**Robotic lawn mower with all wheels driven**

**Who it is for**
- Owners of hilly family gardens who order online and set the mower up themselves, with no boundary wire to lay.
- Mowers that slip and get stuck on wet banks come back as returns. This one must not.

**What it must do**
- Mow 600 m² in a day, running 2 hours per charge on our 21.6 V cells at a mean 55 W.
- Cut at least 160 mm wide, at heights from 25 to 50 mm or more, in steps of 10 mm or finer.
- Climb a 45% bank on damp grass.
- Turn on the spot without tearing turf.
- Run into a tree at mowing speed unharmed.

**Safety and weather**
- IEC 60335-2-107. The blades stand within 2 s of a stop or a lift, and one failed sensor must not defeat either.
- Body sealed to IP66.

**Parcel and handling**
- The mower itself is at most 600 x 430 x 330 mm and 14 kg.
- Survives a 0.8 m drop in its carton.
- The lower edge at the tail holds the full weight, because people will lift it there.
- The owner changes battery and blades with a screwdriver.

**Existing dock**
- A tongue 64 mm wide, 20 mm thick and 85 mm long enters the nose, its top 127 mm above the ground. It floats 5 mm up and down.
- Two tracks on its top, 30 mm apart, give 25.2 V at 2.5 A.

**Volume, cost and maker**
- 100,000 a year. Shop price 999 euros, factory cost under 330.
- The maker is an appliance moulder with a manual assembly line.
- Its largest press is 650 t.
- Line staff are seasonal, so modules must be tested on the bench before they meet.

# The design

**What the bank asks**

A 45% bank is 24.2° steep. I plan for 12.3 kg, or 121 N. Gravity then pulls back with 121 x 0.41 = 50 N, and I allow 12 N for grass, so the wheels must pull 62 N. They press on the bank with 110 N. At a grip of 0.6, which I assume for damp grass, that holds 66 N at most. So 62/66, or 94%, of the load must rest on driven wheels, and a free castor would bear more than the rest on most headings.

**Three wheels, one steered**

Four driven wheels that steer by skidding would climb too, but each slides sideways in a turn on the spot. I use two large front wheels and one steered, driven wheel under the tail. Turned by 90°, it rolls round the middle of the front axle. Both layouts need five motors with the blade's, so the turf decides.

The front wheels are 248 mm across. The blades sweep back to x -190. Even at the full 600 mm of length, only about 230 mm would remain behind them, too little for another 248 mm wheel to swing in. The rear wheel is therefore 86 mm across, with its motor in the hub. It will stick in holes that the front wheels cross. On wet banks it mustn't, so before release I ask the buyer how deep a hole counts; a larger wheel needs a higher tub.

**Torque at each wheel**

Each front gear motor gives 2.5 N m rated and 7 peak, the hub 0.93 and 2. Together that is 2 x 2.5/0.124 + 0.93/0.043 = 62 N rated, and 159 N at peak.

I estimate the centre of mass 111 mm behind the front axle and 139 mm high. Going straight up, the rear wheel then bears (110 x 111 + 50 x 139)/291 = 66 N, and the front pair 44 N. The front can grip only 26 N, so the hub must give 36 N x 0.043 m = 1.5 N m for the length of the bank. That is above its rating and below its peak.

A front wheel bears 37 N on the flat. On a bump of three times that, the outer of its two 6003 bearings carries 112 x 41.5/10 = 465 N, against a static rating of about 3,200 N. There is no suspension.

Turning the loaded rear tyre on the spot takes about 66 N x 0.8 x 15 mm = 0.8 N m. The steering motor gives 2.5.

**A dry box under a loose skin**

If the visible shell were also the seal, every key, arch and parcel crack would be a leak. It would also be too big: 545 x 385 mm in ASA at 0.5 t/cm² asks about 1,050 t. So a plain tub and cover, with 3.5 mm walls of PP-GF30, hold the main board, the vision computer and all motors but the hub's. The panel board lies outside, under the deck, and the light board on top of the deck, under the silver ring; both are varnished. Tub and cover meet on a silicone gasket with 15 screws. The tub's flange covers about 515 x 286 mm, and at 0.35 t/cm² it needs some 520 t.

The skin is ASA, for sun and knocks, split into shell, deck, skirt, nose panel and bumper. The largest, shell and deck, cover less than 1,000 cm² each, or 500 t. The skin's screws that pass through the sealed wall carry bonded seals, and those of the front drives end in blind bosses.

**Raising a spinning disc through the floor**

Five blades swing on a 134 mm circle and reach 23 mm past their pivots, which gives a cut 180 mm wide. At 2,500 rpm a 2.5 g blade is flung out with 0.0025 x 0.074 x 262² = 13 N, yet folds back at a stone. A rigid bar would pass that blow to the shaft. The motor drives the disc directly with 0.19 N m.

The motor stands in a cup that slides 40 mm on two greased 8 mm rods. A motorised lift would add a sixth motor, which the cost aim rules out, so the owner turns a dial. Its barrel cam lifts 40 mm in 288°. With 15 N to lift, the rods' friction included, that is 15 x 0.04/5.03 = 0.12 N m, before friction in the cam. A sprung ball holds nine positions, 5 mm apart.

A sliding seal on the 69 mm cup would wear in grit. An EPDM bellows closes the gap instead, stretching from 27.5 to 67.5 mm.

**Stopping without trusting one sensor**

The stop key carries two magnets under two Hall switches. For lifting, the rear wheel's pivot slides 3 mm down when the tail leaves the ground, and a ring magnet drops away from two more switches. All four lines must be high for the motors to have power. If one falls, the blade motor is shorted through 1.5 ohms, and I estimate that the disc stands in 1.2 s.

A raised nose is noticed only by tilt and idling front wheels, through the controller. Each front wheel must therefore drop when unloaded, as the rear one does, and open two switches of its own in the same chain; that needs moving seals, and springs that carry part of each drive's weight, or the upper wheel may drop on a slanting climb and stop the mower. There is no parking brake: shorted windings hold the wheels, so a stopped mower creeps down the steepest bank. Each wheel needs a brake that springs on without power, as the front pair alone grips 26 of the 50 N; the rear one must act from the fork, since the hub is full, and the coils will draw on the pack.

**Trees, hands and the dock**

At 0.4 m/s the mower carries 0.5 x 12.3 x 0.4² = 1 J. A floating bumper with switches would add parts and sensors. Mine is fixed, and a collision shows as a jolt and a rise in wheel current. Two bosses pass the knock to a lip of the tub, which four webs tie to its front wall.

At the tail, four ribs on the skirt bear on the tub's flange when someone lifts there.

The bumper's funnel narrows from 94 x 37 mm to a 67 x 21 mm tunnel, which centres the dock's floating tongue under two sprung bronze strips.

**How 100,000 a year shapes the pieces**

That volume pays for moulds, so ribs, bosses and cable combs come with the plastic pieces. The steering plate, fork, hub and drive flanges are A380 die castings, machined only at seats, grooves, slots and holes. Shafts are turned from stainless 303, and the blades are stamped and ground from hardened 420. Both tyre types are TPE moulded over their wheels. Motors, bearings, seals, camera, satellite antenna and vision computer are bought.

**Power and cables**

Twelve cells of 3.5 Ah, two abreast, give 21.6 x 7 = 151 Wh, or 2.7 hours at 55 W. Cells of 2.55 Ah would give exactly 2 hours, with no reserve for ageing or the brakes. The main board lies ahead of the cutter, the pack behind it, and cables run in combs along the tub's walls. The blade motor's cable has a loop for the lift. The hub motor's runs over the tyre and up the hollow pivot, with a plug on the fork so that the wheel comes off.

**Assembly and service**

Front drives, steering, lift, rear wheel and the top without its dial knob are built and tested on the bench. Drives and steering go into the tub, then rods, lift, bellows and main board. The top closes it, its four leads long enough to plug in while it is held up. Knob, battery, guard, rear wheel, the rest of the skin, front wheels and disc follow.

Six screws free the battery hatch, and the pack meets its socket as it slides in. Each blade has one screw.

**Check against the brief**

- **Area:** to be tested. 0.4 m/s x 0.15 m of useful width x 7,200 s gives 430 m² in the 2 hours that an aged pack must still run, so two charges a day.
- **Running time:** to be tested. The sum gives 2.7 hours on 21.6 V, if the buyer's cells come with 3.5 Ah, which the brief leaves open. A pack that has lost a fifth of its capacity still holds 121 Wh, or 2.2 hours, which leaves 11 Wh for the brakes: their coils may draw 5.5 W over 2 hours.
- **Cut:** met, 180 mm wide for 160, 20 to 60 mm high for 25 to 50, in 5 mm steps for 10.
- **45% bank:** the climb is to be tested; standing still there is missed, for want of brakes. Grip exceeds need by only 4 N, and the hub motor's heat, false stops by the front wheels' switches and the depth of hole that the rear wheel must cross are open. If damp grass grips below 62/110 = 0.56, the tyres need deeper lugs. The hub takes (1.5/0.93)² = 2.6 times its rated heat, so I ask the buyer for the longest bank and must work out the winding's temperature on it.
- **Turf, tree knock and wire-free guidance:** to be tested.
- **IEC 60335-2-107 and the 2 s stop:** missed at the nose, else to be tested. Key and tail lift have two channels each. A lifted nose has none, so there the rule on a failed sensor is missed.
- **IP66:** to be tested. The panel and light boards rely on varnish.
- **Size and mass:** met as drawn, 545 x 385 x 291 mm of 600 x 430 x 330 and 12.3 of 14 kg, which leaves 1.7 kg for the brakes and the dropping front wheels, whose mass is still to be worked out.
- **Carton drop and lifting by the tail:** to be tested. At 151 Wh the pack also ships under full dangerous-goods rules. The carton isn't in the model yet and must be designed for the drop and those rules.
- **Battery and blades by screwdriver:** to be tested. Only screws hold them, but the hatch's edges lie over the guard and the rear wheel, so it must be tilted out.
- **Dock:** not yet met. The tunnel takes the 64 x 20 mm tongue, but along its roof the tongue's top runs at 127.5 mm, and the contact screws' heads hang to 127.1. They must sit at least 0.5 mm higher; docking is then to be tested.
- **Press and bench modules:** met, by estimate: the cover, as wide as the tub's flange and with two wings besides, asks the most, some 530 of 650 t. The five kinds of module above are built apart; the lift's test needs a jig with rods, as its own stand in the tub.
- **Cost:** not costed; all pieces and their assembly, with the brakes and dropping wheels, must be summed against the 330 euros. The hand dial, fixed bumper, rigid axles and missing parking brake serve it, but the last two must go before release. The model that follows has neither change yet.

design.py (build123d, millimetres) builds the pieces and their assembly, and ends with product, the parts list, where each made piece names the folder of its shop programs. Its other words: bodies: what moves as one, the first standing still; joins: how the copies of a body hold; joints: a tree, each at 0 in the pose drawn; stops: copies that meet at the end of a range; followers: pushed along until they touch; rolls: how it runs on the floor; springs: their two ends; cables: drawn only; order: each copy with the way it comes from, and how far; show: about six seconds of the product at work; along: threaded on before the wire is fixed; slings: cloth or cord fast to two bodies; yearly: how many are made in a year; spec: the ratings, loads, sizes and flows of such a product; drives: what moves each axis; tools: tool points with their payload. Part 1 of 4:

FILE: design.py
"""All-wheel-drive robotic lawn mower: two geared front wheels, a steered hub-motor wheel, and a five-blade disc on a hand-set lift.

x forward, y to the left, z up; the origin lies on the ground under the middle of the front axle.
"""
import math
from functools import cache

from build123d import *


# ---- Axes
WHEEL_R, TYRE_IN, TYRE_W = 124, 154, 35          # front wheel: radius over the lugs, inner face from the middle, width
REAR_X, REAR_R, REAR_W = -291, 43, 62            # steering axis and rear wheel
DISC_X, CUT_HIGH, LIFT = -100, 60, 40            # cutter axis, highest cut, travel of the lift
DIAL_X, DIAL_Y, DIAL_TURN = -46, -55, 288        # the dial turns 72 degrees for each 10 mm of cut
WALL, BODY_WALL, GAP = 3, 3.5, 0.4               # moulded wall; wall of the sealed body; gap between outer panels

# ---- Thread-forming screws in plastic
PILOT, CLEAR, BOSS = 2.9, 3.9, 8                 # for 3.5 mm screws
BIG_PILOT, BIG_CLEAR, BIG_BOSS = 3.5, 4.6, 9.6   # for 4.2 mm screws
SMALL_PILOT, SMALL_CLEAR, SMALL_BOSS = 2.45, 3.2, 6.4   # for 2.9 mm screws
SEAL_T = 1                                       # bonded seals under the screws that pass through the sealed body
PIN_DRAFT = 0.55                                 # of core pins and of faces that seat

# ---- Shell: half its girth, from the tail to the nose
SHELL = [  # seam x, y      crease x, y, z     crest x, y, z     deck opening x, y, z   swell of the side
    ((-364, 0), (-353, 0, 218), (-327, 0, 231), (-318, 0, 232), 1.8),
    ((-362, 55), (-351, 53, 218), (-326, 47, 231), (-316, 44, 232), 1.8),
    ((-348, 105), (-338, 100, 219), (-316, 84, 232), (-307, 78, 233), 1.8),
    ((-312, 140), (-306, 131, 220), (-291, 107, 234), (-284, 99, 234), 1.6),
    ((-250, 163), (-248, 154, 223), (-245, 124, 237), (-243, 112, 237), 1.4),
    ((-185, 180), (-185, 171, 230), (-185, 142, 240), (-185, 121, 241), 1.2),
    ((-125, 191), (-125, 183, 242), (-125, 161, 247), (-125, 128, 243), 1),
    ((-62, 192.5), (-62, 187, 259), (-62, 171, 265), (-62, 130, 241), 0.5),
    ((-5, 192.5), (-5, 187, 268), (-5, 172, 274), (-10, 128, 238), 0.5),
    ((55, 192), (55, 186, 255), (53, 170, 261), (36, 122, 235), 0.5),
    ((106, 190), (103, 181, 229), (97, 163, 240), (66, 107, 232), 1),
    ((144, 177), (133, 164, 206), (122, 145, 220), (83, 83, 230), 1),
    ((165, 128), (153, 122, 198), (140, 108, 209), (91, 56, 229), 1),
    ((176, 62), (163, 60, 197), (150, 54, 207), (95, 27, 228), 1),
    ((180.5, 0), (166, 0, 197), (153, 0, 206), (96, 0, 228), 1)]
SEAM_TAIL, SEAM_ARCH, SEAM_NOSE = (-364, 178), (-128, 165), 171   # x, z of the skirt's seam; z of the nose's
ARCH_R, ARCH_BEVEL, ARCH_DEPTH = 133.5, 8, 1.6
LINE_INSET, LINE_DEPTH = 12, 0.5                  # the fine line inside the crest
SHELL_MOUNTS = [(x, s * y, z) for x, y, z in ((-286, 107, 198), (-159, 163, 216), (100, 95, 198)) for s in (1, -1)]   # x, y, seat
SHELL_GATE, DECK_GATE = (-362.8, 0), (-56, 128.6)
NOSE_SCREWS = [(x, s * y) for x, y in ((157, 77), (140, 152)) for s in (1, -1)]
NOSE_TAB = (SEAM_NOSE - WALL + 0.18, SEAM_NOSE - 0.18)   # the tabs' two faces at those screws

# ---- Skirt
SKIRT_Z = 58
SKIRT_LUGS = [(x, s * y, z) for x, y, z in ((-341, 55, 150), (-238, 139, 138)) for s in (1, -1)]   # x, y, top
LUG_W, TAIL_PLAY = 16, 0.3                        # width of those lugs; play between the tail's stops and the tub's flange
LOUVRE = [(-218, 52), (-205, 52), (-217, 81, 3), (-230, 81, 3)]
LOUVRE_STEP = 20

# ---- Nose panel and bumper
NOSE_ROWS = [[(176, 0.6), (136, 3.4), (100, 7.3)], [(100, 7.3), (90, 6), (80, 2)], [(80, 2), (60, 3.2)]]   # z, set back from the seam
BUMPER_Z, BUMPER_TOP, NOSE_FOOT = 67, 159, 93
BUMPER_EDGE = [(134, BUMPER_TOP, 12), (167, NOSE_FOOT, 12)]   # y, z, radius of its two upper corners
PORT_Z, PORT_MOUTH, PORT_THROAT = 117, (94, 37), (68, 22)
BUMPER_SCREWS = (58, 88)                          # y, z
LEDGE = [(144, 46), (139, 95, 200), (123, 145)]   # x, y of the inner edge of the ledge that closes the nose from below

# ---- Deck, dial tower and console
DECK_FOOT, DECK_Z, DECK_TILT = 225, 244.3, 0.036  # lower rim; height of the flat at x = 0, and its fall a mm
DECK_COVE = [(28, -5.5), (28, -5.5), (25, -4.5), (19, -3.4), (14, -2), (10, -1), (8, -0.4), (8, 0.3), (9, 0.6), (12, 0.8),
             (17, 1), (22, 1.2), (25, 1.2), (26, 1.2), (26, 1.2)]   # width and swell of the flank at each station
PLATEAU = [(-288, -82, 48), (-210, -105, 300), (-131, -117, 12), (-131, 117, 24), (-210, 105, 300), (-288, 82, 48)]
PLATEAU_Z = 258.5
CONSOLE = [(-136, -40), (58, -40, 5), (30, 28, 40), (34, 111, 22), (-50, 120, 200), (-136, 111)]
TOWER_R, TOWER_Z, SCALE_Z, WELL_R, WELL_Z = 96, 261, 278, 33, 264
RING_R, RING_Z, LIGHT_H = 94.5, 287, 4
PANEL_Y, PANEL_Z = 76, 252                        # middle and top of the keypad's frame
STOP_X, STOP_SIZE, STOP_Z, STOP_TRAVEL, STOP_STEMS = -79, (44, 60), 266, 4, 16
KEYPAD_X, KEYPAD_SIZE, KEY_X, KEY_PITCH, KEY_HOLE = -26, (52, 62), -11, 18, (11.6, 13.6, 2.8)
GRILLE_X, GRILLE_SLOTS, GRILLE_PITCH = (76, 91), 23, 4
DECK_POSTS = [(x, y) for x in (-262, -160) for y in (-62, 62)] + [(22, 60), (50, -4)]
GRIP_L, GRIP_W, GRIP_Z = 59, 14, 291
FLUTES, FLUTE_PITCH = 15, 3                       # on each side of the grip, upright

# ---- Camera pod
POD_BACK, POD_SEAM, POD_FRONT, POD_TOP, POD_W, CAMERA_Z = 108, 143, 150, 251, 54, 226

# ---- Front wheel, z from the tyre's inner face outward
TREAD_R, LUGS, LUG_ROWS = 115.5, 24, (9, 26)
CAP_R, CAP_SEAT, CAP_FACE, STAR_FLOOR, CAP_WALL = 96, 32, 38.5, 33.5, 2.5
STAR = [(54, -8, 4), (84, -8, 9), (84, 20, 12)]   # one arm of five: x, y, radius
RIM_R, WEB, HUB_END, SPOKES = 111, (2, 5.5), 20, 6
HOOK_R, HOOK_W, HOOKS = 91, 12, 4

# ---- Tub and cover
TUB_BACK, TUB_Y, FLOOR_Z, RIM_Z, TUB_DRAFT = -331, 126, 108, 170, 0.7
TUB = [(TUB_BACK, -TUB_Y, 65), (122, -TUB_Y, 18), (152, 0, 330), (122, TUB_Y, 18), (TUB_BACK, TUB_Y, 65)]
FLANGE = [(TUB_BACK - 17, -TUB_Y - 17, 82), (133.5, -TUB_Y - 17, 33), (167.5, 0, 345), (133.5, TUB_Y + 17, 33), (TUB_BACK - 17, TUB_Y + 17, 82)]
RIM_SCREWS = [(TUB_BACK - 11, 0), *((x, s * y) for x, y in ((-320, 115), *((x, TUB_Y + 11) for x in (-262, -158, -53, 52)), (128, 128), (151, 36)) for s in (1, -1))]
PEGS, PEG_D, PEG_TOP = [(-222, s * (TUB_Y + 11.5)) for s in (1, -1)], 5, 184   # they find the cover before the rods do
CRADLE, CRADLE_Y, CRADLE_D = [(45, FLOOR_Z), (26, FLOOR_Z - 7)], 98, 52   # the bulge under each drive: x, z of its slope, its inner end, its barrel
NAME_PLATE = [(18, 56), (78, 56, 3), (78, -56, 3), (23, -56), (18, -51)]   # sunk in the floor
SPRUE_MARK, FLOOR_PADS = (42, 0), [(-283, 108, FLOOR_Z), (-161, 109, FLOOR_Z + 5)]
CUTTER_BAY = [(-170, 116, 10), (-58, 116, 8), (-58, 70, 8), (-32, 66, 12), (-32, 31, 3), (-5, 31, 20)]   # half of the raised floor over the guard
BAY_Z, DOCK_BAY, DOCK_Z = 113, (84, 80), 130      # roof of that bay; the dock's recess starts here, so wide, with its roof here
COVER_Z, COVER_TOP = 198, 223
COVER_HUMP = [(-315, -84, 42), (61, -84, 42), (61, 84, 42), (-315, 84, 42)]
SPLASH, SPLASH_Y = [(40, 197), (114, 197), (108, 215, 4), (88, COVER_TOP, 10), (42, COVER_TOP, 2)], 114   # the walls that close the wheel arches, in side view
GROMMETS = [(-175, 0, COVER_TOP), (-4, 22, COVER_TOP), (128, 0, COVER_Z), (82, 40, COVER_Z)]   # antenna, panel, camera, speaker
VENT, SPEAKER_EAR = (-110, -62, COVER_TOP), 20
POD_SCREWS = [(116, 16), (116, -16)]
BATTERY_X, BATTERY, BATTERY_TOP = -220, (39, 114), 183   # middle, plan, roof of its well
BATTERY_PLUG = 46                                 # y of the pack's plug, which mates as the pack goes in
HATCH = [(-175, 118, 8), (-214.5, 118), (-214.5, 123), (-234.5, 123), (-234.5, 118), (-277, 118, 8), (-277, 65.5, 2), (-256.5, 65.5, 6)]
HATCH_FIELDS, HATCH_SINK = [(-231, 86, 15, 8), (-230, -81, 12, 19)], 1   # x, y and size of the label fields; the screws lie so deep
HATCH_SCREWS = [(-267, 94), (-221, 94), (-251.5, 42), (-251.5, -42), (-269, -98), (-195, -109)]
BOARD_X, BOARD_Z, BOARD_SIZE, BOARD_T = 68, 138, (88, 200), 1.6   # main board
BOARD_HOLES = [(x, y) for x in (-38, 38) for y in (-92, 92)] + [(-38, -31), (-38, 31), (6, -48), (6, 48)]
SOCKETS = {"battery": (-36, 0), "left": (-36, 62), "right": (-36, -62), "steering": (-15, 93), "rear": (15, 93), "blade": (-15, -93),   # on the main board
           "vision": (37, -60), "panel": (37, -28), "speaker": (37, -2), "charge": (37, 20), "antenna": (37, 46), "angle": (37, 70), "lift": (37, -77)}
CONTACT_X, CONTACT_Y, LIP_X = 132, 15, 132        # charging contacts; the lip behind the bumper
LIP_WEBS, LIP_COVE = [(152, 47.5), (149, 65)], 3  # front edge and y of the webs on each half of that lip; the blend behind its root
ANTENNA_X, ANTENNA_SCREWS, SPEAKER_X, SPEAKER_D = -228, [(0, 28), (0, -28), (28, 0), (-28, 0)], 80, 30
VISION_X, VISION_HOLES = 86, [(x, y) for x in (-16, 16) for y in (-56, -4)]

# ---- Front drive, z from its seat on the tub outward but for the block
MOUNT_Y, BLOCK, BLOCK_H, DRIVE_BOLTS = 127, (74, 60), 25, [(x, y) for x in (-28, 28) for y in (-21, 21)]
GEAR_D, GEAR_PCD, GEAR_PILOT, GEAR_L, STEER_L, GEAR_HEX = 36, 28, 20.1, 80, 63, 7   # 36 mm planetary gear motors
DRIVE_PILOT, MOTOR_FACE, DRIVE_BEARING = 42, -10, -2              # two 6003 bearings from here outward
SHAFT_END, SHAFT_FLATS = 14, 11
DRIVE_BOSS, BOLT_SEAT = 9, 11.5                   # blind bosses of the tub stand so far into the flange; its screws seat here

# ---- Steering, about its own axis, z from the ground
PLATE, PLATE_Z = (68, 128), 104
PLATE_SCREWS = [(x, y) for x in (-22, 22) for y in (-57, 57)] + [(x, y) for x in (-29, 29) for y in (-30, 30)]
PLATE_WINDOW = (42, 94)                           # opening in the floor
STEER_BEARING, STEER_POSTS, BRACKET_Z = 114.5, [(-14, -26), (14, -26), (0, -40)], 152   # two 6902 bearings from here up
DROP = 3                                          # the rear wheel falls so far when the mower is lifted
CROWN_Z, LEG_IN, LEG_OUT, FORK_TOP = 100, 37, 54, 107
AXLE_END, AXLE_FLATS, KEEPER = 46, 10, (43, 34.9)   # keeper screw: y, z
HUB_BORE, HUB_R, HUB_HALF, HUB_SCREW_R, HUB_BEARING = 60, 34.5, 28, 33.5, 27.5   # two 6801 bearings from here outward
REAR_TREAD_R, REAR_LUGS, REAR_ROW = 39.5, 9, 18.5

# ---- Cutter, about its own axis, at the highest cut
DISC_R, DISC_Z, BLADE_PCD, BLADES, BLADE_START, HUB_PCD = 77, 65, 134, 5, -12, 33
BLADE, BLADE_T, BLADE_HOLE = (35, 18), 0.6, 12    # length, width; its hole lies so far from the inner end
GUARD_R, GUARD_Z, GUARD_RIM, GUARD_BACK = 128, 83, 56, -88
CUP_D, CUP_FLOOR, CUP_TOP, PIN_Z, FLOOR_T = 69, 97, 202, 172, 4.5
ROD_X, ROD_Y, GUIDE_BORE = 55, 36, 8.25           # the greased rods stand in line with the cam pin's bearing, so its push doesn't cock the carrier
GUIDE = (PIN_Z - 5, CUP_TOP + 6)                  # the ends of the carrier's two guides
BLADE_MOTOR, BLADE_PCD_MOTOR = (57, 55), 38
BELLOWS_R, FOLDS, FOLD_PITCH, BELLOWS_WALL = (36.5, 45.5), 4, 6, 1   # inner and outer crests
BELLOWS_LIP, LIP_R, CLAMP_R = 1.5, (23.2, 49.5), 55.5   # its two lips, their edges, and the screws of its ring
BEAD_R, BEAD_W, BEAD_H, BEAD_SQUEEZE = (32.2, 48.3), 2, 3, 0.7   # the sealing bead on each lip, measured with the lip
GUARD_EYE, GUARD_RIBS, GUARD_RIB_T, GUARD_RIB_Z = 22, 12, 1.8, 77.2   # its hole, and the ribs under it that back the lower bead
CAM_R, CAM_FOOT, DETENT_R, DETENTS = 24, 123, 22, 9
CAM_WAY = math.degrees(math.atan2(DIAL_Y, DIAL_X - DISC_X))   # from the cutter's axis to the dial's
CAM_SPAN = math.hypot(DIAL_Y, DIAL_X - DISC_X)
RING_SCREW_R = 77.5
PANEL_BOARD_Z, MAT_LIP, MAT_BEAD = 240, 0.5, 0.35   # the key mat is squeezed by its lip and its bead
PANEL_HOLES = [(x, y) for x in (-46, -27) for y in (-27, 27)]
PANEL_WIRES, RING_WIRES, LIGHT_WIRES = (-57, 0), (-57, -22), 60   # solder holes on the panel board; bearing of those on the light board
SWITCH_H, KEY_PLAY = 1.9, 0.4                     # the keys' switches, and the play over them
STOP_MAGNETS, MAGNET_GAP = (-4, 4), 0.5           # x from the stop key's middle, and their gap to the board
MAGNET_D, MAGNET_H = 4, 2                         # N35, pressed in with the north pole up
DISPLAY_X, DIGITS, DIGIT_PITCH, LAMP_X, LAMPS = -32, 5, 8, -44, (-16, -8, 0, 16)   # the read-out, and y of the lamps behind it


# ---------------------------------------------------------------- Sketches and plain features
def tan(degrees):
    return math.tan(math.radians(degrees))


def polar(r, degrees, x=0, y=0):
    return x + r * math.cos(math.radians(degrees)), y + r * math.sin(math.radians(degrees))


def outline(points, at=0, inset=0, plane=Plane.XY):
    """The edges of a polygon of (u, v) or (u, v, corner radius), moved in by inset, at that height over the plane."""
    flat = [Vector(p[0], p[1]) for p in points]
    hand = math.copysign(1, sum(a.cross(b).Z for a, b in zip(flat, flat[1:] + flat[:1])))
    edges, ends = [], []
    for k, p in enumerate(points):
        u, v = (flat[k] - flat[k - 1]).normalized(), (flat[(k + 1) % len(flat)] - flat[k]).normalized()
        nu, nv = Vector(-u.Y, u.X) * hand, Vector(-v.Y, v.X) * hand
        corner = flat[k] + (nu + nv) * (inset / (1 + nu.dot(nv))) + Vector(0, 0, at)
        if len(p) > 2 and p[2]:
            r = max(p[2] - inset * math.copysign(1, u.cross(v).Z * hand), 0.4)
            half = math.acos(u.dot(v)) / 2
            middle = corner + (v - u).normalized() * (r / math.cos(half) - r)
            ends.append((corner - u * r * math.tan(half), middle, corner + v * r * math.tan(half)))
        else:
            ends.append((corner,))
    for here, after in zip(ends, ends[1:] + ends[:1]):
        if len(here) == 3:
            edges.append(Edge.make_three_point_arc(*map(plane.from_local_coords, here)))
        edges.append(Edge.make_line(plane.from_local_coords(here[-1]), plane.from_local_coords(after[0])))
    return edges


def sketch(points, at=0, inset=0, plane=Plane.XY):
    return Face(Wire(outline(points, at, inset, plane)))


def oblong(x, y, length, width, r=0):
    return [(x + u * length / 2, y + v * width / 2, r) for u, v in ((-1, -1), (1, -1), (1, 1), (-1, 1))]


def both_sides(half):
    """A whole outline from its half at v >= 0."""
    return [*half, *((p[0], -p[1], *p[2:]) for p in reversed(half) if p[1])]


def tapered(*outlines):
    """A solid through flat outlines with like edges; its sides are true planes and cones wherever they can be."""
    def side(a, b):
        corners = [a @ 0, a @ 1, b @ 1, b @ 0]
        if a.geom_type == GeomType.LINE and (a % 0).cross(b % 0).length < 1e-9:
            return Face(Wire.make_polygon(corners))
        if a.geom_type == GeomType.CIRCLE and (b.arc_center - a.arc_center).cross(a.normal()).length < 1e-7 and (a % 0).cross(b % 0).length < 1e-9:
            way = (a @ 0 - a.arc_center).cross(a % 0)
            return Face.revolve(Edge.make_line(a @ 0, b @ 0), math.degrees(a.length / a.radius), Axis(a.arc_center, way))
        return Face.make_surface_from_curves(a, b)
    sides = [side(a, b) for low, high in zip(outlines, outlines[1:]) for a, b in zip(low, high)]
    return Solid(Shell([*sides, Face(Wire(outlines[0])), Face(Wire(outlines[-1]))])).fix()


def block(points, z0, z1, draft=0, inset=0, plane=Plane.XY):
    """The outline extruded from z0 to z1, narrowing by the draft."""
    if not draft:
        return Solid.extrude(sketch(points, z0, inset, plane), plane.z_dir * (z1 - z0))
    return tapered(outline(points, z0, inset, plane), outline(points, z1, inset + abs(z1 - z0) * tan(draft), plane))


def post(x, y, z0, z1, d, draft=0, plane=Plane.XY):
    """A round boss or hole, d across at z0, narrowing by the draft toward z1."""
    at = Plane(plane.from_local_coords((x, y, z0)), x_dir=plane.x_dir, z_dir=plane.z_dir * math.copysign(1, z1 - z0))
    h = abs(z1 - z0)
    return Solid.make_cone(d / 2, d / 2 - h * tan(draft), h, at) if draft else Solid.make_cylinder(d / 2, h, at)


def cored(x, y, z0, z1, d=PILOT, plane=Plane.XY):
    """The hole that a core pin leaves, d across at its mouth z0."""
    return post(x, y, z0, z1, d, PIN_DRAFT, plane)


def rib(a, b, z0, z1, t, draft=0.6, plane=Plane.XY):
    """A straight rib from a to b, t thick at its root z0."""
    n = Vector(a[1] - b[1], b[0] - a[0]).normalized() * (t / 2)
    return block([(p[0] + s * n.X, p[1] + s * n.Y) for p, s in ((a, -1), (b, -1), (b, 1), (a, 1))], z0, z1, draft, plane=plane)


def section(points):
    """A profile of (radius, z) or (radius, z, corner radius), to revolve about z."""
    return sketch(points, plane=Plane.XZ)


def turned(points, x=0, y=0):
    return Pos(x, y) * Solid.revolve(section(points), 360, Axis.Z)


def around(shape, count, start=0, step=None):
    return [Rot(0, 0, start + k * (step or 360 / count)) * shape for k in range(count)]


def one(shape):
    """The piece as a single solid, built in place."""
    solids = shape.solids()
    assert len(solids) == 1, f"{len(solids)} solids: {[(round(s.volume, 1), s.center()) for s in solids]}"
    return solids[0]


# ---------------------------------------------------------------- The skin
def mirrored(half):
    return [*half, *(Vector(p.X, -p.Y, p.Z) for p in half[-2:0:-1])]


def girth(points):
    """A smooth closed curve through the stations, as a left and a right half."""
    n, ring = len(points) // 2, [*points, points[0]]
    ways = [(points[(k + 1) % len(points)] - points[k - 1]) / 2 for k in (0, n, 0)]
    return Wire([Edge.make_spline(ring[k * n:k * n + n + 1], ways[k:k + 2], parameters=list(range(n + 1)), scale=False) for k in (0, 1)])


def hull(bands):
    """A solid from bands of lofted wires; the first and the last wire are flat."""
    faces = [f for band in bands for f in Shell.make_loft(band, ruled=len(band) == 2).faces()]
    solid = Solid(Shell([*faces, Face(bands[0][0]), Face(bands[-1][-1])]))
    return solid.fix()


def along(ring, k):
    return (ring[(k + 1) % len(ring)] - ring[k - 1]).normalized()


def drawn_in(ring, by, z=None):
    """A girth moved inward in plan, by one size or by one for each station."""
    ways = [Vector(along(ring, k).Y, -along(ring, k).X).normalized() for k in range(len(ring))]
    moved = [p + w * (by[k] if isinstance(by, list) else by) for k, (p, w) in enumerate(zip(ring, ways))]
    return moved if z is None else [Vector(p.X, p.Y, z(p) if callable(z) else z) for p in moved]


def swelled(low, high, swell):
    """The girth halfway between two others, standing out from their chord."""
    middle = [(a + b) / 2 for a, b in zip(low, high)]
    return [m + (high[k] - low[k]).cross(along(middle, k)).normalized() * swell[k] for k, m in enumerate(middle)]


def under(rings, depth):
    """The girths of a surface that lies so much deeper."""
    def point(j, k):
        steps = [rings[i + 1][k] - rings[i][k] for i in (max(j - 1, 0), min(j, len(rings) - 2))]
        a, b = (s.cross(along(rings[j], k)).normalized() for s in steps)
        return rings[j][k] - (a + b) * (depth / (1 + a.dot(b)))
    return [[point(j, k) for k in range(len(ring))] for j, ring in enumerate(rings)]


def seam_side(x):
    """The straight line of the seam between shell and skirt."""
    (x0, z0), (x1, z1) = SEAM_TAIL, SEAM_ARCH
    return z0 + (z1 - z0) * (x - x0) / (x1 - x0)


def seam_z(x):
    return seam_side(min(x, SEAM_ARCH[0])) if x < 0 else SEAM_NOSE


def all_round(half):
    return [*half, *half[-2:0:-1]]


SEAM = mirrored([Vector(*row[0], seam_z(row[0][0]) - 3) for row in SHELL])
CREASE, CREST, OPENING = (mirrored([Vector(row[k]) for row in SHELL]) for k in (1, 2, 3))
ACROSS = Plane.XZ.offset(-250)   # side outlines are drawn here and run 500 through the mower
FRONT = Plane((0, 0, 0), x_dir=(0, 0, 1), z_dir=(1, 0, 0))   # front outlines: u is z, v runs across, and the height is x


@cache
def shell_body(depth=0):
    """The shell's outer form, or the form that lies so much under it."""
    def flank(t):
        ease = 0.45 * t + 0.55 * t * t * (3 - 2 * t)
        past = drawn_in(OPENING, 4)
        return [Vector(a.X + (b.X - a.X) * t, a.Y + (b.Y - a.Y) * t, a.Z + (b.Z - a.Z) * ease) for a, b in zip(CREST, past)]
    rings = [SEAM, swelled(SEAM, CREASE, all_round([row[4] for row in SHELL])), CREASE,
             swelled(CREASE, CREST, [1] * len(SEAM)), CREST, flank(1 / 3), flank(2 / 3), flank(1)]
    rings = under(rings, depth) if depth else rings
    lid = [Vector(-110 + (p.X + 110) * 0.7, p.Y * 0.7, 228 - depth) for p in rings[-1]]
    w = [girth(r) for r in (drawn_in(rings[0], -0.5, 150 - depth), *rings, lid)]
    return hull([w[0:2], w[1:4], w[3:6], w[5:9], w[8:10]])


def side_y(body, x, z):
    return max(p.Y for p, _ in body.find_intersection_points(Axis((x, 0, z), (0, 1, 0))))


def arch_bevel(body, first, last, side, steps=8):
    """The cutter for the bevel round a wheel arch, between two angles from the forward line."""
    def cut(angle):
        (x0, z0), (x1, z1), (x2, z2) = (polar(ARCH_R + r, angle, 0, WHEEL_R) for r in (0, ARCH_BEVEL, 0))
        a, b = Vector(x0, side * (side_y(body, x0, z0) - ARCH_DEPTH), z0), Vector(x1, side * side_y(body, x1, z1), z1)
        low, high, out = a - (b - a) * 0.2, b + (b - a) * 0.2, Vector(0, side * 9, 0)
        return Wire.make_polygon([low, high, high + out, low + out])
    return Solid.make_loft([cut(first + (last - first) * k / steps) for k in range(steps + 1)])


def arches(r=ARCH_R):
    return [post(0, WHEEL_R, s * (TYRE_IN + 14), s * 220, 2 * r, plane=Plane.XZ) for s in (1, -1)]


@cache
def seam_line():
    return Edge.make_spline([Vector(p.X, p.Y) for p in SEAM], periodic=True, parameters=list(range(len(SEAM) + 1)))


def on_wall(run, z, inset):
    """The point so far round the seam's outline from the tail (to the right if negative), so much inside it."""
    line = seam_line()
    u = run / line.length % 1
    t = line.tangent_at(u)
    return line.position_at(u) + Vector(t.Y, -t.X) * inset + Vector(0, 0, z)


@cache
def run_at(x):
    low, high = 0, seam_line().length / 2
    for _ in range(20):
        low, high = ((low + high) / 2, high) if on_wall((low + high) / 2, 0, 0).X < x else (low, (low + high) / 2)
    return low


def skirt_rows():
    """The skirt's edges from the top down, each as knots of (run from the tail, z, inset)."""
    runs = [0, 38, 58, *map(run_at, (-254, -238, -232, -214, -201, -170, -100))]
    def row(zs, insets, shifts=(0,) * 10):
        return [(r + s, z, i) for r, s, z, i in zip(runs, shifts, zs, insets)]
    return [row([184] * 10, [-0.2] * 10),
            row([seam_z(on_wall(r, 0, 0).X) - 4 for r in runs], [0.3] * 10),
            row([156, 156, 155.5, 144, 142.5, 142, 137, 123, 50, 50], [7, 7, 7, 3.6, 3.3, 3.2, 3, 3, 3.6, 3.6]),
            row([149, 149, 148.5, 138, 136.5, 136, 131.5, 119, 48, 48], [10.7, 10.7, 10.7, 7.8, 7.6, 7.5, 7.4, 7.2, 6, 6], (0, 0, 0, 0, 0, -1, -3, -4, -4, 0)),
            row([106, 106, 81, 81, 46, 46, 46, 46, 46, 46], [8, 8, 6.3, 6.3, 5.7, 5.7, 5.7, 5.7, 5.7, 5.7], (0, 0, 0, 3, 3, 0, -3, -4, -5, 0)),
            row([102, 102, 77, 77, 44, 44, 44, 44, 44, 44], [4, 4, 2.4, 3.2, 2.6, 2.6, 2.6, 2.6, 2.6, 2.6], (0, -3, -3, 0, -1, 0, -3, -4, -5, 0)),
            row([40] * 10, [0.2, 0.2, 0.4, 2, 2.2, 2.2, 2.2, 2.2, 2.2, 2.2], (0, -3, -3, 0, -1, 0, -3, -4, -5, 0))]


@cache
def skirt_body(depth=0):
    def wire(knots):
        knots = [*((-r, z, i) for r, z, i in knots[:0:-1]), *knots[1:]]
        edges = []
        for a, b in zip(knots, knots[1:]):
            n = 10 if abs(b[0] - a[0]) > 120 else 4
            spots = [[u + (v - u) * k / n for u, v in zip(a, b)] for k in range(n + 1)]
            edges.append(Edge.make_spline([on_wall(r, z, i + depth) for r, z, i in spots], parameters=[k / n for k in range(n + 1)]))
        return Wire([*edges, Edge.make_line(edges[-1] @ 1, edges[0] @ 0)])
    rows = skirt_rows()
    for k, z in ((0, 184 + depth), (-1, 40 - depth)):
        rows[k] = [(r + depth * (r == rows[k][-1][0]), z, i) for r, _, i in rows[k]]
    wires = [wire([*row[:-1], (run_at(-100) + depth, *row[-1][1:])]) for row in rows]
    return hull([wires[k:k + 2] for k in range(len(wires) - 1)])


@cache
def nose_body(depth=0):
    start, end = run_at(95 - depth), seam_line().length - run_at(95 - depth)
    def wire(z, inset):
        front = Edge.make_spline([on_wall(start + (end - start) * k / 24, z, inset + depth) for k in range(25)], parameters=list(range(25)))
        return Wire([front, Edge.make_line(front @ 1, front @ 0)])
    return hull([[wire(z + depth * ((z > 170) - (z < 62)), i) for z, i in band] for band in NOSE_ROWS])


def deck_z(x):
    return DECK_Z - DECK_TILT * x


DECK_FLAT = Plane((0, 0, DECK_Z), x_dir=(1, 0, -DECK_TILT), z_dir=(DECK_TILT, 0, 1))


@cache
def deck_body(depth=0):
    """The deck's outer form with its raised rear, console and dial tower, or the form that lies so much under it."""
    edge = drawn_in(OPENING, GAP + 0.4)
    flat = drawn_in(OPENING, all_round([w for w, _ in DECK_COVE]), lambda p: deck_z(p.X))
    rings = [drawn_in(OPENING, GAP, DECK_FOOT - 8), edge, swelled(edge, flat, all_round([s for _, s in DECK_COVE])), flat, drawn_in(flat, 6, lambda p: deck_z(p.X))]
    rings = under(rings, depth)[:4] if depth else rings[:4]
    rings[0] = drawn_in(rings[0], 0, DECK_FOOT - 8 - depth)
    rings[3] = drawn_in(rings[3], 0, lambda p: deck_z(p.X) - depth)
    w = [girth(r) for r in rings]
    crown = [Wire([Edge.make_three_point_arc((x, -130, z - drop - depth), (x, 0, z - depth), (x, 130, z - drop - depth)),
                   *Wire.make_polygon([(x, 130, z - drop - depth), (x, 130, 230), (x, -130, 230), (x, -130, z - drop - depth)], close=False).edges()])
             for x, z, drop in ((-300, PLATEAU_Z - 0.6, 2), (-120, PLATEAU_Z + 0.2, 9))]
    plateau = block(PLATEAU, -1 - depth, 11 - depth, 35, 1 + depth * 0.6, DECK_FLAT) & Solid.make_loft(crown, ruled=True)
    console = block(CONSOLE, -1 - depth, 2.5 - depth, 35, 2 + depth * 0.6, DECK_FLAT)
    frame = block(oblong((STOP_X + KEYPAD_X) / 2 + 1, PANEL_Y, 116, 73, 11), 243.5 - depth, PANEL_Z - depth, 8, depth)
    tower = turned([(0, DECK_FOOT - 9 - depth), (TOWER_R + 0.8 - depth, DECK_FOOT - 9 - depth), (TOWER_R - depth, TOWER_Z - depth), (45.6 - depth, TOWER_Z - depth),
                    (45 - depth, SCALE_Z - depth), (WELL_R + depth, SCALE_Z - depth), (WELL_R - 0.5 + depth, WELL_Z - depth), (0, WELL_Z - depth)], DIAL_X, DIAL_Y)
    pocket = block(oblong(STOP_X, PANEL_Y, STOP_SIZE[0] + 2, STOP_SIZE[1] + 2, 7), PANEL_Z + 2, PANEL_Z - 5 - depth, 2, -depth)
    return one(hull([w[0:2], w[1:4]]).fuse(plateau).fuse(console).fuse(frame).cut(pocket).fuse(tower))


def roof(body, x, y):
    return max(p.Z for p, _ in body.find_intersection_points(Axis((x, y, 0), (0, 0, 1))))


def gate_land(at, z, length, width):
    """A small upright flat at a sloping edge, where the gate is cut off."""
    return block(oblong(*at, length, width), z, z + 4, PIN_DRAFT)


def hanging_bosses(skin, places, deep=32):
    """Screw bosses that hang from a skin down to their seats, and their holes."""
    bosses = [post(x, y, z, roof(skin(WALL), x, y) + 8, BOSS - 0.6, -0.6) & skin(WALL / 2) for x, y, z in places]
    return bosses, [cored(x, y, z, min(roof(skin(WALL), x, y) - 0.5, z + deep)) for x, y, z in places]


UNDER_SHELL = [(-420, seam_side(-420)), (-110, seam_side(-110)), (110, SEAM_NOSE + GAP / 2), (230, SEAM_NOSE + GAP / 2), (230, 20), (-420, 20)]   # in side view
SKIRT_SIDE = [(-420, SKIRT_Z), (-110, SKIRT_Z), (-110, seam_side(-110) - GAP), (-420, seam_side(-420) - GAP)]


def pod_plan(inset=0):
    return oblong((POD_BACK + POD_FRONT) / 2, 0, POD_FRONT - POD_BACK - 2 * inset, POD_W - 2 * inset, 4 - inset)


def nose_seam(steps=40):
    """The cutter for the fine line that runs inside the crest, from arch to arch round the nose."""
    line = Edge.make_spline([Vector(p.X, p.Y) for p in drawn_in(CREST, LINE_INSET)[8:21]])
    def vee(k):
        p, way = line @ (k / steps), line % (k / steps)
        tip, across = Vector(p.X, p.Y, roof(shell_body(), p.X, p.Y) + (-LINE_DEPTH if 0 < k < steps else 0.3)), Vector(way.Y, -way.X)
        return Wire.make_polygon([tip, tip + across * 1.8 + Vector(0, 0, 3), tip - across * 1.8 + Vector(0, 0, 3)])
    return Solid.make_loft([vee(k) for k in range(steps + 1)])


def make_shell():
    bosses, holes = hanging_bosses(shell_body, SHELL_MOUNTS[:2], 31)
    more, their_holes = hanging_bosses(shell_body, SHELL_MOUNTS[2:] + [(x, y, NOSE_TAB[1]) for x, y in NOSE_SCREWS], 24)
    with BuildPart() as shell:
        add(shell_body())
        add(shell_body(WALL), mode=Mode.SUBTRACT)
        add(nose_seam(), mode=Mode.SUBTRACT)
        add(gate_land(SHELL_GATE, SEAM_TAIL[1] - 1, 2, 9))
        extrude(sketch(UNDER_SHELL, plane=ACROSS), 500, dir=(0, -1, 0), mode=Mode.SUBTRACT)
        add(arches(), mode=Mode.SUBTRACT)
        add([arch_bevel(shell_body(), 14, 167, side) for side in (1, -1)], mode=Mode.SUBTRACT)
        extrude(Face(girth(drawn_in(OPENING, 0, 210))), 70, dir=(0, 0, 1), mode=Mode.SUBTRACT)
        add(post(DIAL_X, DIAL_Y, 280, 210, 2 * TOWER_R + 4, 1), mode=Mode.SUBTRACT)
        extrude(sketch(pod_plan(-GAP), 190), 45, mode=Mode.SUBTRACT)
        add(bosses + more)
        add(holes + their_holes, mode=Mode.SUBTRACT)
    return one(shell.part)


def louvre(side, k):
    x = LOUVRE[0][0] + k * LOUVRE_STEP
    spot, ahead = (on_wall(side * run_at(x + dx), 0, 6) for dx in (0, 5))
    way = (ahead - spot).normalized()
    wall = Plane(spot, x_dir=way, z_dir=Vector(way.Y, -way.X))
    return block([((p[0] - LOUVRE[0][0]) / way.X, *p[1:]) for p in LOUVRE], side * 0.8, -side * 1.5, 45, -0.4, wall)


def skirt_lug(x, y, z):
    out = (-1, 0) if abs(y) < 100 else (0, math.copysign(1, y))
    return block(oblong(x + 12 * out[0], y + 12 * out[1], *(36 if way else LUG_W for way in out), 5), z, z - WALL) & skirt_body(WALL / 2)


def tail_stop(y, z):
    """A rib on a tail lug. It bears on the tub's flange when the mower is carried by the skirt's lower edge."""
    face = FLANGE[0][0] - TAIL_PLAY
    side = [(face - 15, z - 1), (face + 0.3, z - 1), (face, RIM_Z - WALL), (face - 2, RIM_Z), (face - 15, RIM_Z)]
    return block(side, -y - 2, -y + 2, plane=Plane.XZ) & rib((face - 16, y), (face + 2, y), z - 1, RIM_Z, 2.2) & skirt_body(WALL / 2)


def skirt_side():
    """The skirt in side view, carried right across."""
    with BuildPart() as side:
        with BuildSketch(ACROSS) as side_view:
            add(sketch(SKIRT_SIDE))
            with Locations((0, WHEEL_R)):
                Circle(ARCH_R, mode=Mode.SUBTRACT)
            fillet(side_view.vertices().group_by(Axis.Y)[0].sort_by(Axis.X)[-1], 11)
        extrude(amount=500)
    return one(side.part)


def make_skirt():
    with BuildPart() as skirt:
        add(skirt_body())
        add(skirt_body(WALL), mode=Mode.SUBTRACT)
        add([louvre(side, k) for side in (1, -1) for k in (0, 1)])
        add(skirt_side(), mode=Mode.INTERSECT)
        add([arch_bevel(skirt_body(), 159, 212, side) for side in (1, -1)], mode=Mode.SUBTRACT)
        add([skirt_lug(*lug) for lug in SKIRT_LUGS])
        add([tail_stop(y + s * (LUG_W / 2 - 2), z) for _, y, z in SKIRT_LUGS[:2] for s in (1, -1)])
        add([post(x, y, z, z - WALL, CLEAR) for x, y, z in SKIRT_LUGS], mode=Mode.SUBTRACT)
    return one(skirt.part)


def bumper_outline():
    (y0, z0, r0), (y1, z1, r1) = BUMPER_EDGE
    return both_sides([(z0, y0, r0), (z1, y1, r1), (z1, 210), (40, 210)])


def screw_slot(x, y, z0, z1):
    return block([(x - 12, y - CLEAR / 2 - 0.2), (x + CLEAR / 2, y - CLEAR / 2, 1.8), (x + CLEAR / 2, y + CLEAR / 2, 1.8), (x - 12, y + CLEAR / 2 + 0.2)], z0, z1)


def make_nose_panel():
    with BuildPart() as nose:
        add(nose_body())
        add(nose_body(WALL), mode=Mode.SUBTRACT)
        add([block(oblong(SEAM_NOSE - WALL / 2, -y, WALL, 13), x + 23, x - 5.5, PIN_DRAFT, plane=FRONT) & nose_body(WALL / 2) for x, y in NOSE_SCREWS])
        extrude(sketch(oblong(160, 0, 90, 420), NOSE_FOOT - 5), SEAM_NOSE - NOSE_FOOT + 5, mode=Mode.INTERSECT)
        add([*arches(), block(bumper_outline(), 90, 190, 0, -GAP / 2, FRONT)], mode=Mode.SUBTRACT)
        add([arch_bevel(nose_body(), -16, 21, side, 5) for side in (1, -1)], mode=Mode.SUBTRACT)
        add([screw_slot(x, y, SEAM_NOSE - 5, SEAM_NOSE + 1) for x, y in NOSE_SCREWS], mode=Mode.SUBTRACT)
    return one(nose.part)


def port(wall=0):
    """The charging port's funnel and tunnel."""
    rows = [(178, PORT_MOUTH[0] + 8, PORT_MOUTH[1] + 5), (165, *PORT_THROAT), (145 - (not wall), PORT_THROAT[0] - 1, PORT_THROAT[1] - 1)]
    return tapered(*(outline(oblong(PORT_Z, 0, h, w, 4), x - wall * 0.6 * (x > 160), -wall, FRONT) for x, w, h in rows))


def bumper_side():
    """The bumper in side view, carried right across."""
    with BuildPart() as side:
        with BuildSketch(ACROSS) as side_view:
            add(sketch([(105, BUMPER_Z), (190, BUMPER_Z), (190, SEAM_NOSE - 2), (105, SEAM_NOSE - 2)]))
            with Locations((0, WHEEL_R)):
                Circle(ARCH_R, mode=Mode.SUBTRACT)
            fillet(side_view.vertices().group_by(Axis.Y)[0].sort_by(Axis.X)[0], 11)
        extrude(amount=500)
    return one(side.part)


def bumper_standoff(x, y):
    """It shares a screw of the nose panel."""
    low, shelf, top = BUMPER_TOP - 4, BUMPER_TOP - GAP / 2, NOSE_TAB[0]
    side = [(x - 5.5, low + 0.1), (x + 25, low - 0.2), (x + 25, shelf - 0.06), (x + 5, shelf + 0.15), (x + 5, top), (x - 5.5, top - 0.11)]
    return block(side, -y - 6, -y + 6, plane=Plane.XZ) & block(oblong(BUMPER_TOP, -y, 40, 10.4), x + 25, x - 6, 0.6, plane=FRONT) & nose_body(WALL / 2)


def bumper_ledge(side):
    """It is parted where the driver reaches the nose screw."""
    plan = block([(p[0], side * p[1], *p[2:]) for p in (*LEDGE, (180, LEDGE[-1][1]), (180, LEDGE[0][1]))], BUMPER_Z, BUMPER_TOP)
    spans = ((LEDGE[0][1], NOSE_SCREWS[0][1] - 5), (NOSE_SCREWS[0][1] + 5, LEDGE[-1][1]))
    return [block(oblong(BUMPER_SCREWS[1], -side * (a + b) / 2, 3.2, b - a), 178, 120, PIN_DRAFT, plane=FRONT) & plan & nose_body(WALL / 2) for a, b in spans]


def boss_gusset(y):
    """It ties a boss to the bumper's lower edge."""
    z = BUMPER_SCREWS[1]
    rows = ((175, BUMPER_Z + 1, 2.2), (LIP_X + 6, z - BOSS / 2 + 0.5, 1.4))
    return tapered(*(outline(oblong((low + z) / 2, y, z - low, t), x, plane=FRONT) for x, low, t in rows)) & nose_body(WALL / 2)


def make_bumper():
    y, z = BUMPER_SCREWS
    lip = LIP_X + WALL + 0.2
    with BuildPart() as bumper:
        add(nose_body())
        add(nose_body(WALL), mode=Mode.SUBTRACT)
        add(bumper_side(), mode=Mode.INTERSECT)
        add(block(bumper_outline(), 100, 190, 0, GAP / 2, FRONT), mode=Mode.INTERSECT)
        add([port(2.5) & nose_body(WALL / 2), *(post(z, v, lip, 175, BOSS + 0.4, -PIN_DRAFT, FRONT) & nose_body(WALL / 2) for v in (y, -y))])
        add([*(bumper_standoff(*screw) for screw in NOSE_SCREWS[:2]), *bumper_ledge(1), *bumper_ledge(-1), boss_gusset(y), boss_gusset(-y)])
        add([port(), *(screw_slot(*screw, BUMPER_TOP - 5, SEAM_NOSE) for screw in NOSE_SCREWS[:2]), *(cored(z, v, lip, lip + 32, BIG_PILOT, FRONT) for v in (y, -y))], mode=Mode.SUBTRACT)
    return one(bumper.part)


STEMS = [(STOP_X, PANEL_Y + s * STOP_STEMS) for s in (1, -1)]
STOP_GUIDE, SLEEVE_D, STEM_D = (PANEL_Z - 19, PANEL_Z + 7), 9.7, 5.9   # acetal in 26 mm of guide: a push at a corner loses half its force, and doesn't jam
KEYS = [(KEY_X, PANEL_Y + k * KEY_PITCH) for k in (-1, 0, 1)]
RING_SCREWS = [polar(RING_SCREW_R, 45 + 90 * k) for k in range(4)]
DETENT = polar(DETENT_R, 180, DIAL_X, DIAL_Y)
DECK_CABLE = polar(56, 60, DIAL_X, DIAL_Y)


DIAL_LUG = (-39, -3)   # bearings of the two ends of the knob's lug


def dial_lug(first, last):
    """The plan of a curved lug near the wall of the dial's well."""
    angles = [first + (last - first) * k / 3 for k in range(4)]
    return [*(polar(30.8, a) for a in angles), *(polar(28, a) for a in angles[::-1])]

def make_deck():
    bosses, holes = hanging_bosses(deck_body, [(x, y, COVER_TOP) for x, y in DECK_POSTS])
    dial, floor = Pos(DIAL_X, DIAL_Y), PANEL_Z - 5 - WALL
    with BuildPart() as deck:
        add(deck_body())
        add([deck_body(WALL), block(oblong(-110, 0, 460, 340), DECK_FOOT - 20, DECK_FOOT)], mode=Mode.SUBTRACT)
        add([*bosses, gate_land(DECK_GATE, DECK_FOOT, 9, 2), *(post(x, y, floor + 1, z, 13.4, 0.6) for x, y in STEMS for z in STOP_GUIDE),
             block(oblong(KEYPAD_X, PANEL_Y, *KEYPAD_SIZE, 7), PANEL_Z - 0.5, PANEL_Z + 0.8, 30, -2.6),
             *(post(x, PANEL_Y + y, PANEL_Z - 2, PANEL_BOARD_Z + BOARD_T, SMALL_BOSS, 1) for x, y in PANEL_HOLES),
             post(*DETENT, WELL_Z - 1, WELL_Z + 5.6, 9.4, 1), post(*DETENT, WELL_Z - 1, WELL_Z - 12, 9.4, 1),   # pocket of the detent
             dial * block(dial_lug(DIAL_LUG[1] + DIAL_TURN + 0.2, DIAL_LUG[0] + 359.8), WELL_Z - 1, WELL_Z + 6, 1)])   # it stops the knob's lug at both ends
        add([*holes, *(cored(x, y, *STOP_GUIDE, SLEEVE_D + 0.3) for x, y in STEMS),
             post(STOP_X - 16, PANEL_Y + 24, floor - 1, PANEL_Z - 4, 3), post(*DETENT, WELL_Z - 13, WELL_Z - 9, 2),   # drains
             *(cored(x, PANEL_Y + y, PANEL_BOARD_Z + BOARD_T, PANEL_Z - 2.7, SMALL_PILOT) for x, y in PANEL_HOLES),
             cored(*DETENT, WELL_Z + 6, WELL_Z - 10, 5.45), post(DIAL_X, DIAL_Y, WELL_Z - 5, WELL_Z + 1, 8.6), post(*DECK_CABLE, TOWER_Z - 4, TOWER_Z + 1, 8),
             *(dial * post(x, y, TOWER_Z - 4, TOWER_Z + 1, CLEAR) for x, y in RING_SCREWS),
             block(oblong(KEYPAD_X, PANEL_Y, *KEYPAD_SIZE, 7), PANEL_Z + 1, PANEL_Z - 1.2, 0, -0.2)], mode=Mode.SUBTRACT)
        add([block(oblong(KEYPAD_X - 10, PANEL_Y, 24, 44, 2), PANEL_Z - 4, PANEL_Z), *(block(oblong(x, y, *KEY_HOLE), PANEL_Z - 4, PANEL_Z) for x, y in KEYS),
             *(block(oblong(sum(GRILLE_X) / 2 - (y / 45) ** 2 * 3, y, GRILLE_X[1] - GRILLE_X[0], 1.8), DECK_FOOT, DECK_Z)
               for y in ((k - GRILLE_SLOTS // 2) * GRILLE_PITCH for k in range(GRILLE_SLOTS))),
             *(dial * Rot(0, 0, 180 + k * 7.2) * block(oblong(40.5 - (k % 5 == 0), 0, 3 + 2 * (k % 5 == 0), 1), SCALE_Z - 0.4, SCALE_Z + 1) for k in range(41))], mode=Mode.SUBTRACT)
    return one(deck.part)


def under_ring():
    """All that lies under the middle of the silver ring's wall."""
    inner = SCALE_Z - TOWER_Z
    return turned([(0, 0), (RING_R - 1, 0), (RING_R - 1.2, LIGHT_H + 7.6), (51.6, RING_Z - TOWER_Z - 1.2), (44, inner + 0.8), (44, inner + 0.2), (0, inner + 0.2)])


def make_silver_ring():
    """z = 0 is the top of the dial tower."""
    top, rim = RING_Z - TOWER_Z, LIGHT_H + 8
    with BuildPart() as ring:
        revolve(section([(RING_R + 0.3, LIGHT_H), (RING_R, rim + 0.5, 1), (52.5, top, 2), (50.5, top, 1), (43, SCALE_Z - TOWER_Z + 1.5), (43, SCALE_Z - TOWER_Z + 0.2), (45.4, SCALE_Z - TOWER_Z + 0.2),
                         (51.8, top - 2.5, 1), (RING_R - 2.5, rim - 1.3, 1), (RING_R - 2.2, LIGHT_H)]))
        add([post(x, y, BOARD_T, top, BOSS - 0.4, -0.6) & under_ring() for x, y in RING_SCREWS])
        add([cored(x, y, BOARD_T, 14.5) for x, y in RING_SCREWS], mode=Mode.SUBTRACT)
    return one(ring.part)


def make_light_ring():
    with BuildPart() as ring:
        revolve(section([(89, 0), (TOWER_R + 0.4, 0), (TOWER_R + 0.3, LIGHT_H, 0.8), (RING_R - 2.5, LIGHT_H), (RING_R - 2.7, LIGHT_H + 3), (89.4, LIGHT_H + 3)]))
    return one(ring.part)


def d_bore(z0, z1, d, flat):
    """A cored hole with a flat on its +x side; its sizes hold at the narrow end z1."""
    wider = abs(z1 - z0) * tan(PIN_DRAFT)
    return cored(0, 0, z0, z1, d + 2 * wider) - block(oblong(flat + d, 0, 2 * d, 2 * d), z1, z0, PIN_DRAFT)


def make_knob():
    """z = 0 is the floor of the dial's well; the pointer lies on -x."""
    face, top, track = SCALE_Z - WELL_Z - 0.5, GRIP_Z - WELL_Z, 6.4
    with BuildPart() as knob:
        revolve(section([(0, face - 2.5), (WELL_R - 0.7, face - 2.5), (WELL_R - 0.8, face, 0.8), (0, face)]))
        with BuildSketch(Plane.XY.offset(face - 1)):
            SlotOverall(GRIP_L + 1, GRIP_W + 1)
        extrude(amount=top - face + 1, taper=2)
        fillet(knob.edges().group_by(Axis.Z)[-1], 1.2)
        revolve(section([(DETENT_R - 1.3, track), (DETENT_R + 1.3, track), (DETENT_R + 1.5, face - 2), (DETENT_R - 1.5, face - 2)]))
        add([post(0, 0, face - 2, 0.3, 13, 1), block(dial_lug(*DIAL_LUG), face - 2, 3, PIN_DRAFT)])
        notch = block([(-2.6, track - 0.5), (2.6, track - 0.5), (0, track + 1.6)], -DETENT_R - 3, -DETENT_R + 3, plane=Plane.YZ)
        add([Rot(0, 0, CAM_TURN) * d_bore(0, top - 2.5, 7.92 - 2 * (top - 2.5) * tan(PIN_DRAFT), 2.95), *around(notch, DETENTS, 0, -DIAL_TURN / (DETENTS - 1)),
             *(block(oblong(s * 13.5, 0, 12.6, GRIP_W - 5, 2), face - 2.5, top - 2.5, 1.5) for s in (1, -1)),
             *(block(oblong(s * 25.4, 0, 3.4, 5.4, 1.2), face - 2.5, top - 2.5, 1.5) for s in (1, -1)),
             *(post((k - FLUTES // 2) * FLUTE_PITCH, s * (GRIP_W / 2 + 0.8), face, top + 1, 1.4, -2.2) for k in range(FLUTES) for s in (1, -1)),
             block(oblong(-19, 0, 14, 1.6), top - 0.4, top + 1)], mode=Mode.SUBTRACT)
    return one(knob.part)


STOP_FLOOR = PANEL_Z - 5
STEM_FOOT, YOKE_T, MAGNET_TOP = STOP_GUIDE[0] - STOP_FLOOR, 2.5, PANEL_BOARD_Z - MAGNET_GAP - STOP_FLOOR


def make_stop_key():
    """z = 0 is the floor of its pocket."""
    top, plan = STOP_Z - STOP_FLOOR, oblong(0, 0, *STOP_SIZE, 6)
    with BuildPart() as key:
        loft([sketch(plan, STOP_TRAVEL), sketch(plan, top - 4, 0.5), sketch(plan, top, 4)], ruled=True)
        loft([sketch(plan, STOP_TRAVEL, 2.3), sketch(plan, top - 5, 2.7), sketch(plan, top - 2.5, 5)], ruled=True, mode=Mode.SUBTRACT)
        add([post(0, y - PANEL_Y, STEM_FOOT, top - 2, STEM_D, -PIN_DRAFT) for _, y in STEMS])
        add([cored(0, y - PANEL_Y, STEM_FOOT, STEM_FOOT + 24, SMALL_PILOT) for _, y in STEMS], mode=Mode.SUBTRACT)
    return one(key.part)


def make_stop_yoke():
    """Its sleeves slide in the deck's guides, and it holds a magnet under each Hall switch until the key goes down. z as for the key."""
    top, stems = STOP_Z - STOP_FLOOR - 3, (STOP_STEMS, -STOP_STEMS)
    with BuildPart() as yoke:
        add(block(oblong(0, 0, 15, 2 * STOP_STEMS + 14, 6), STEM_FOOT - YOKE_T, STEM_FOOT, 2))
        add([*(post(0, y, STEM_FOOT, top, SLEEVE_D, PIN_DRAFT) for y in stems), *(post(x, 0, STEM_FOOT, MAGNET_TOP, MAGNET_D + 2.6, 1) for x in STOP_MAGNETS)])
        add([*(post(0, y, STEM_FOOT, top, STEM_D + 0.1, -PIN_DRAFT) for y in stems), *(post(0, y, STEM_FOOT - YOKE_T, STEM_FOOT, SMALL_CLEAR) for y in stems),
             *(post(x, 0, MAGNET_TOP, z, d) for x in STOP_MAGNETS for z, d in ((MAGNET_TOP - MAGNET_H, MAGNET_D - 0.1), (STEM_FOOT, 2)))], mode=Mode.SUBTRACT)
    return one(yoke.part)


def make_keypad_window():
    with BuildPart() as window:
        extrude(sketch(oblong(0, 0, *KEYPAD_SIZE, 7)), 1)
        add([block(oblong(x - KEYPAD_X, y - PANEL_Y, *KEY_HOLE), 0, 1) for x, y in KEYS], mode=Mode.SUBTRACT)
    return one(window.part)


def make_key_mat():
    """Three keys on one skirt, which the board presses under the deck; z = 0 is the top of the panel board."""
    under_deck = PANEL_Z - WALL - PANEL_BOARD_Z - BOARD_T
    with BuildPart() as mat:
        add([block(oblong(0, 0, 18, 56, 3), 0, under_deck, 2), block(oblong(0, 0, 18, 56, 3), 0, -MAT_LIP, 2, 0.8)])
        add([block(oblong(0, y - PANEL_Y, 11.2, 13.2, 2.6), under_deck, under_deck + 4.2, 2) for _, y in KEYS])
        add(block(oblong(0, 0, 14.8, 52.8, 1.4), -MAT_LIP, under_deck - 1, 2), mode=Mode.SUBTRACT)
        add([post(0, y - PANEL_Y, under_deck, SWITCH_H + KEY_PLAY, 4.4, 2) for _, y in KEYS])
        add(block(oblong(0, 0, 18, 56, 3), under_deck, under_deck + MAT_BEAD, 0, 0.6) - block(oblong(0, 0, 18, 56, 3), under_deck, under_deck + 1, 0, 1.4))
    return one(mat.part)


def pod_body(depth=0):
    rows = [(COVER_Z - depth, POD_BACK + depth, POD_W), (219 - depth * 0.3, POD_BACK + 0.6 + depth * 1.1, POD_W - 1), (POD_TOP - 3 - depth * 0.6, 126 + depth * 0.9, POD_W - 9), (POD_TOP - depth, 132, POD_W - 14)]
    return tapered(*(outline([(x, -w / 2 + depth, 4), (160 + depth, -w / 2 + depth), (160 + depth, w / 2 - depth), (x, w / 2 - depth, 4)], z) for z, x, w in rows))


BEZEL_EDGE = both_sides([(COVER_Z, POD_W / 2), (219, POD_W / 2 - 0.5), (POD_TOP - 3, POD_W / 2 - 4.5, 3), (POD_TOP, POD_W / 2 - 7, 3)])


def past_pod_seam():
    """All that lies ahead of the seam between pod and bezel."""
    return block([(POD_SEAM + (z - COVER_Z) * tan(0.6), z) for z in (150, 300)] + [(220, 300), (220, 150)], 0, 500, plane=ACROSS)


def make_camera_pod():
    with BuildPart() as pod:
        add(pod_body())
        add([pod_body(2.5), past_pod_seam()], mode=Mode.SUBTRACT)
        add([post(x, y, COVER_Z, 240, SMALL_BOSS - 0.4, -0.6) & pod_body(1.2) for x, y in POD_SCREWS])
        add([cored(x, y, COVER_Z, COVER_Z + 25, SMALL_PILOT) for x, y in POD_SCREWS], mode=Mode.SUBTRACT)
    return one(pod.part)


def make_camera_bezel():
    edge, face = BEZEL_EDGE, POD_FRONT - 1
    with BuildPart() as bezel:
        loft([sketch(edge, POD_SEAM, 0, FRONT), sketch(edge, face - 2, 0.4, FRONT), sketch(edge, face, 2, FRONT)], ruled=True)
        add(block(edge, POD_SEAM, face - 2.5, 8, 2.5, FRONT), mode=Mode.SUBTRACT)
        add(past_pod_seam(), mode=Mode.INTERSECT)
        add([block([(POD_SEAM + x, s * y) for x, y in ((4, 21), (4, 25), (0.4, 25), (0.4, 24.1), (-2, 23.5), (-2, 21.2))], COVER_Z + 9, COVER_Z + 10.5) for s in (1, -1)])   # tongues into the pod
        add([block(oblong(242.5, 0, 9, 38, 2), face - 0.5, POD_FRONT + 0.3, 40, 0, FRONT), *(post(CAMERA_Z, y, face - 2, face - 11, SMALL_BOSS, 1, FRONT) for y in (-12, 12))])
        add([block(oblong(CAMERA_Z, 0, 18, 34, 3), face - 1.3, face + 1, 0, -0.3, FRONT), post(CAMERA_Z, 0, POD_SEAM, face, 13, plane=FRONT),
             *(cored(CAMERA_Z, y, face - 11, face - 2.6, SMALL_PILOT, FRONT) for y in (-12, 12))], mode=Mode.SUBTRACT)
    return one(bezel.part)


# ---------------------------------------------------------------- Front wheel
def flats(z0, z1, d, across):
    return post(0, 0, z0, z1, d) & block(oblong(0, 0, across, 2 * d), z0, z1)


def wheel_form():
    """The wheel body's outline as the tyre meets it."""
    return [(RIM_R, WEB[0]), (RIM_R - 0.5, CAP_SEAT, 1.5)]


def make_wheel_body():
    low, high = WEB
    with BuildPart() as wheel:
        revolve(section([(0, low), (CAP_R, low, 2), (CAP_R + 0.5, CAP_SEAT - 3, 1), (RIM_R - 3.5, CAP_SEAT - 3, 1), (RIM_R - 3, low), *wheel_form(),
                         (CAP_R - 2.5, CAP_SEAT, 1), (CAP_R - 3, high, 1), (0, high)]))
        add(around(rib((CAP_R - 1, 0), (RIM_R - 2, 0), CAP_SEAT - 2, low + 1, 2.4), LUGS))
        add([*(r for y in (-7, 7) for r in around(rib((8 if y > 0 else 21, y), (CAP_R - 1.5, y), high - 1, 25, 2.6), SPOKES, 15)),
             *(turned([(r - 1.2, high - 1), (r + 1.2, high - 1), (r + 0.95, 24), (r - 0.95, 24)]) for r in (22, 48, 72)), post(0, 0, high - 1, HUB_END, 21.4, 0.7)])
        add([flats(low, HUB_END, SHAFT_END + 0.2, SHAFT_FLATS + 0.15), post(0, 0, 30, HUB_END, 22, 1),
             *around(block(oblong(HOOK_R - 2.5, 0, 5, HOOK_W + 0.6), low, high), HOOKS)], mode=Mode.SUBTRACT)
    return one(wheel.part)


def tyre_lugs(row):
    def at(r, long, wide):
        return outline(oblong(0, LUG_ROWS[row], long, wide), r, plane=Plane.YZ)
    return around(tapered(at(TREAD_R - 1, 11.5, 11), at(WHEEL_R - 0.05, 5.5, 6.5)), LUGS, 180 / LUGS * (1 - row))


def make_front_tyre():
    with BuildPart() as tyre:
        revolve(section([(RIM_R - 2.5, 0), (TREAD_R - 0.4, 0, 1.5), (TREAD_R, TYRE_W / 2), (TREAD_R - 0.4, TYRE_W, 1.5), (CAP_R + 0.4, TYRE_W), (CAP_R + 0.3, CAP_SEAT),
                         *wheel_form()[::-1], (RIM_R - 2.5, WEB[0])]))
        add(tyre_lugs(0) + tyre_lugs(1))
    return one(tyre.part)


def cap_body(depth=0):
    rim = CAP_SEAT - depth
    dome = turned([(0, rim), (CAP_R - depth * 3, rim), (CAP_R - depth * 3 - 0.1, TYRE_W - depth * 0.75), (68, CAP_FACE - depth, 150), (0, CAP_FACE - depth)])
    star = [(*polar(math.hypot(x, y), math.degrees(math.atan2(y, x)) + 72 * k), r) for k in range(5) for x, y, r in STAR]
    sunk = block(star, CAP_FACE + 0.5 - depth, STAR_FLOOR - depth, 57, -1.5 - depth * 0.4) + block(star, CAP_FACE + 0.5 - depth, CAP_FACE + 1, 0, -1.5 - depth * 0.4)
    return dome - (sunk - post(0, 0, STAR_FLOOR - 0.5 - depth, STAR_FLOOR + 3.5 - depth, 59 - depth, 55))
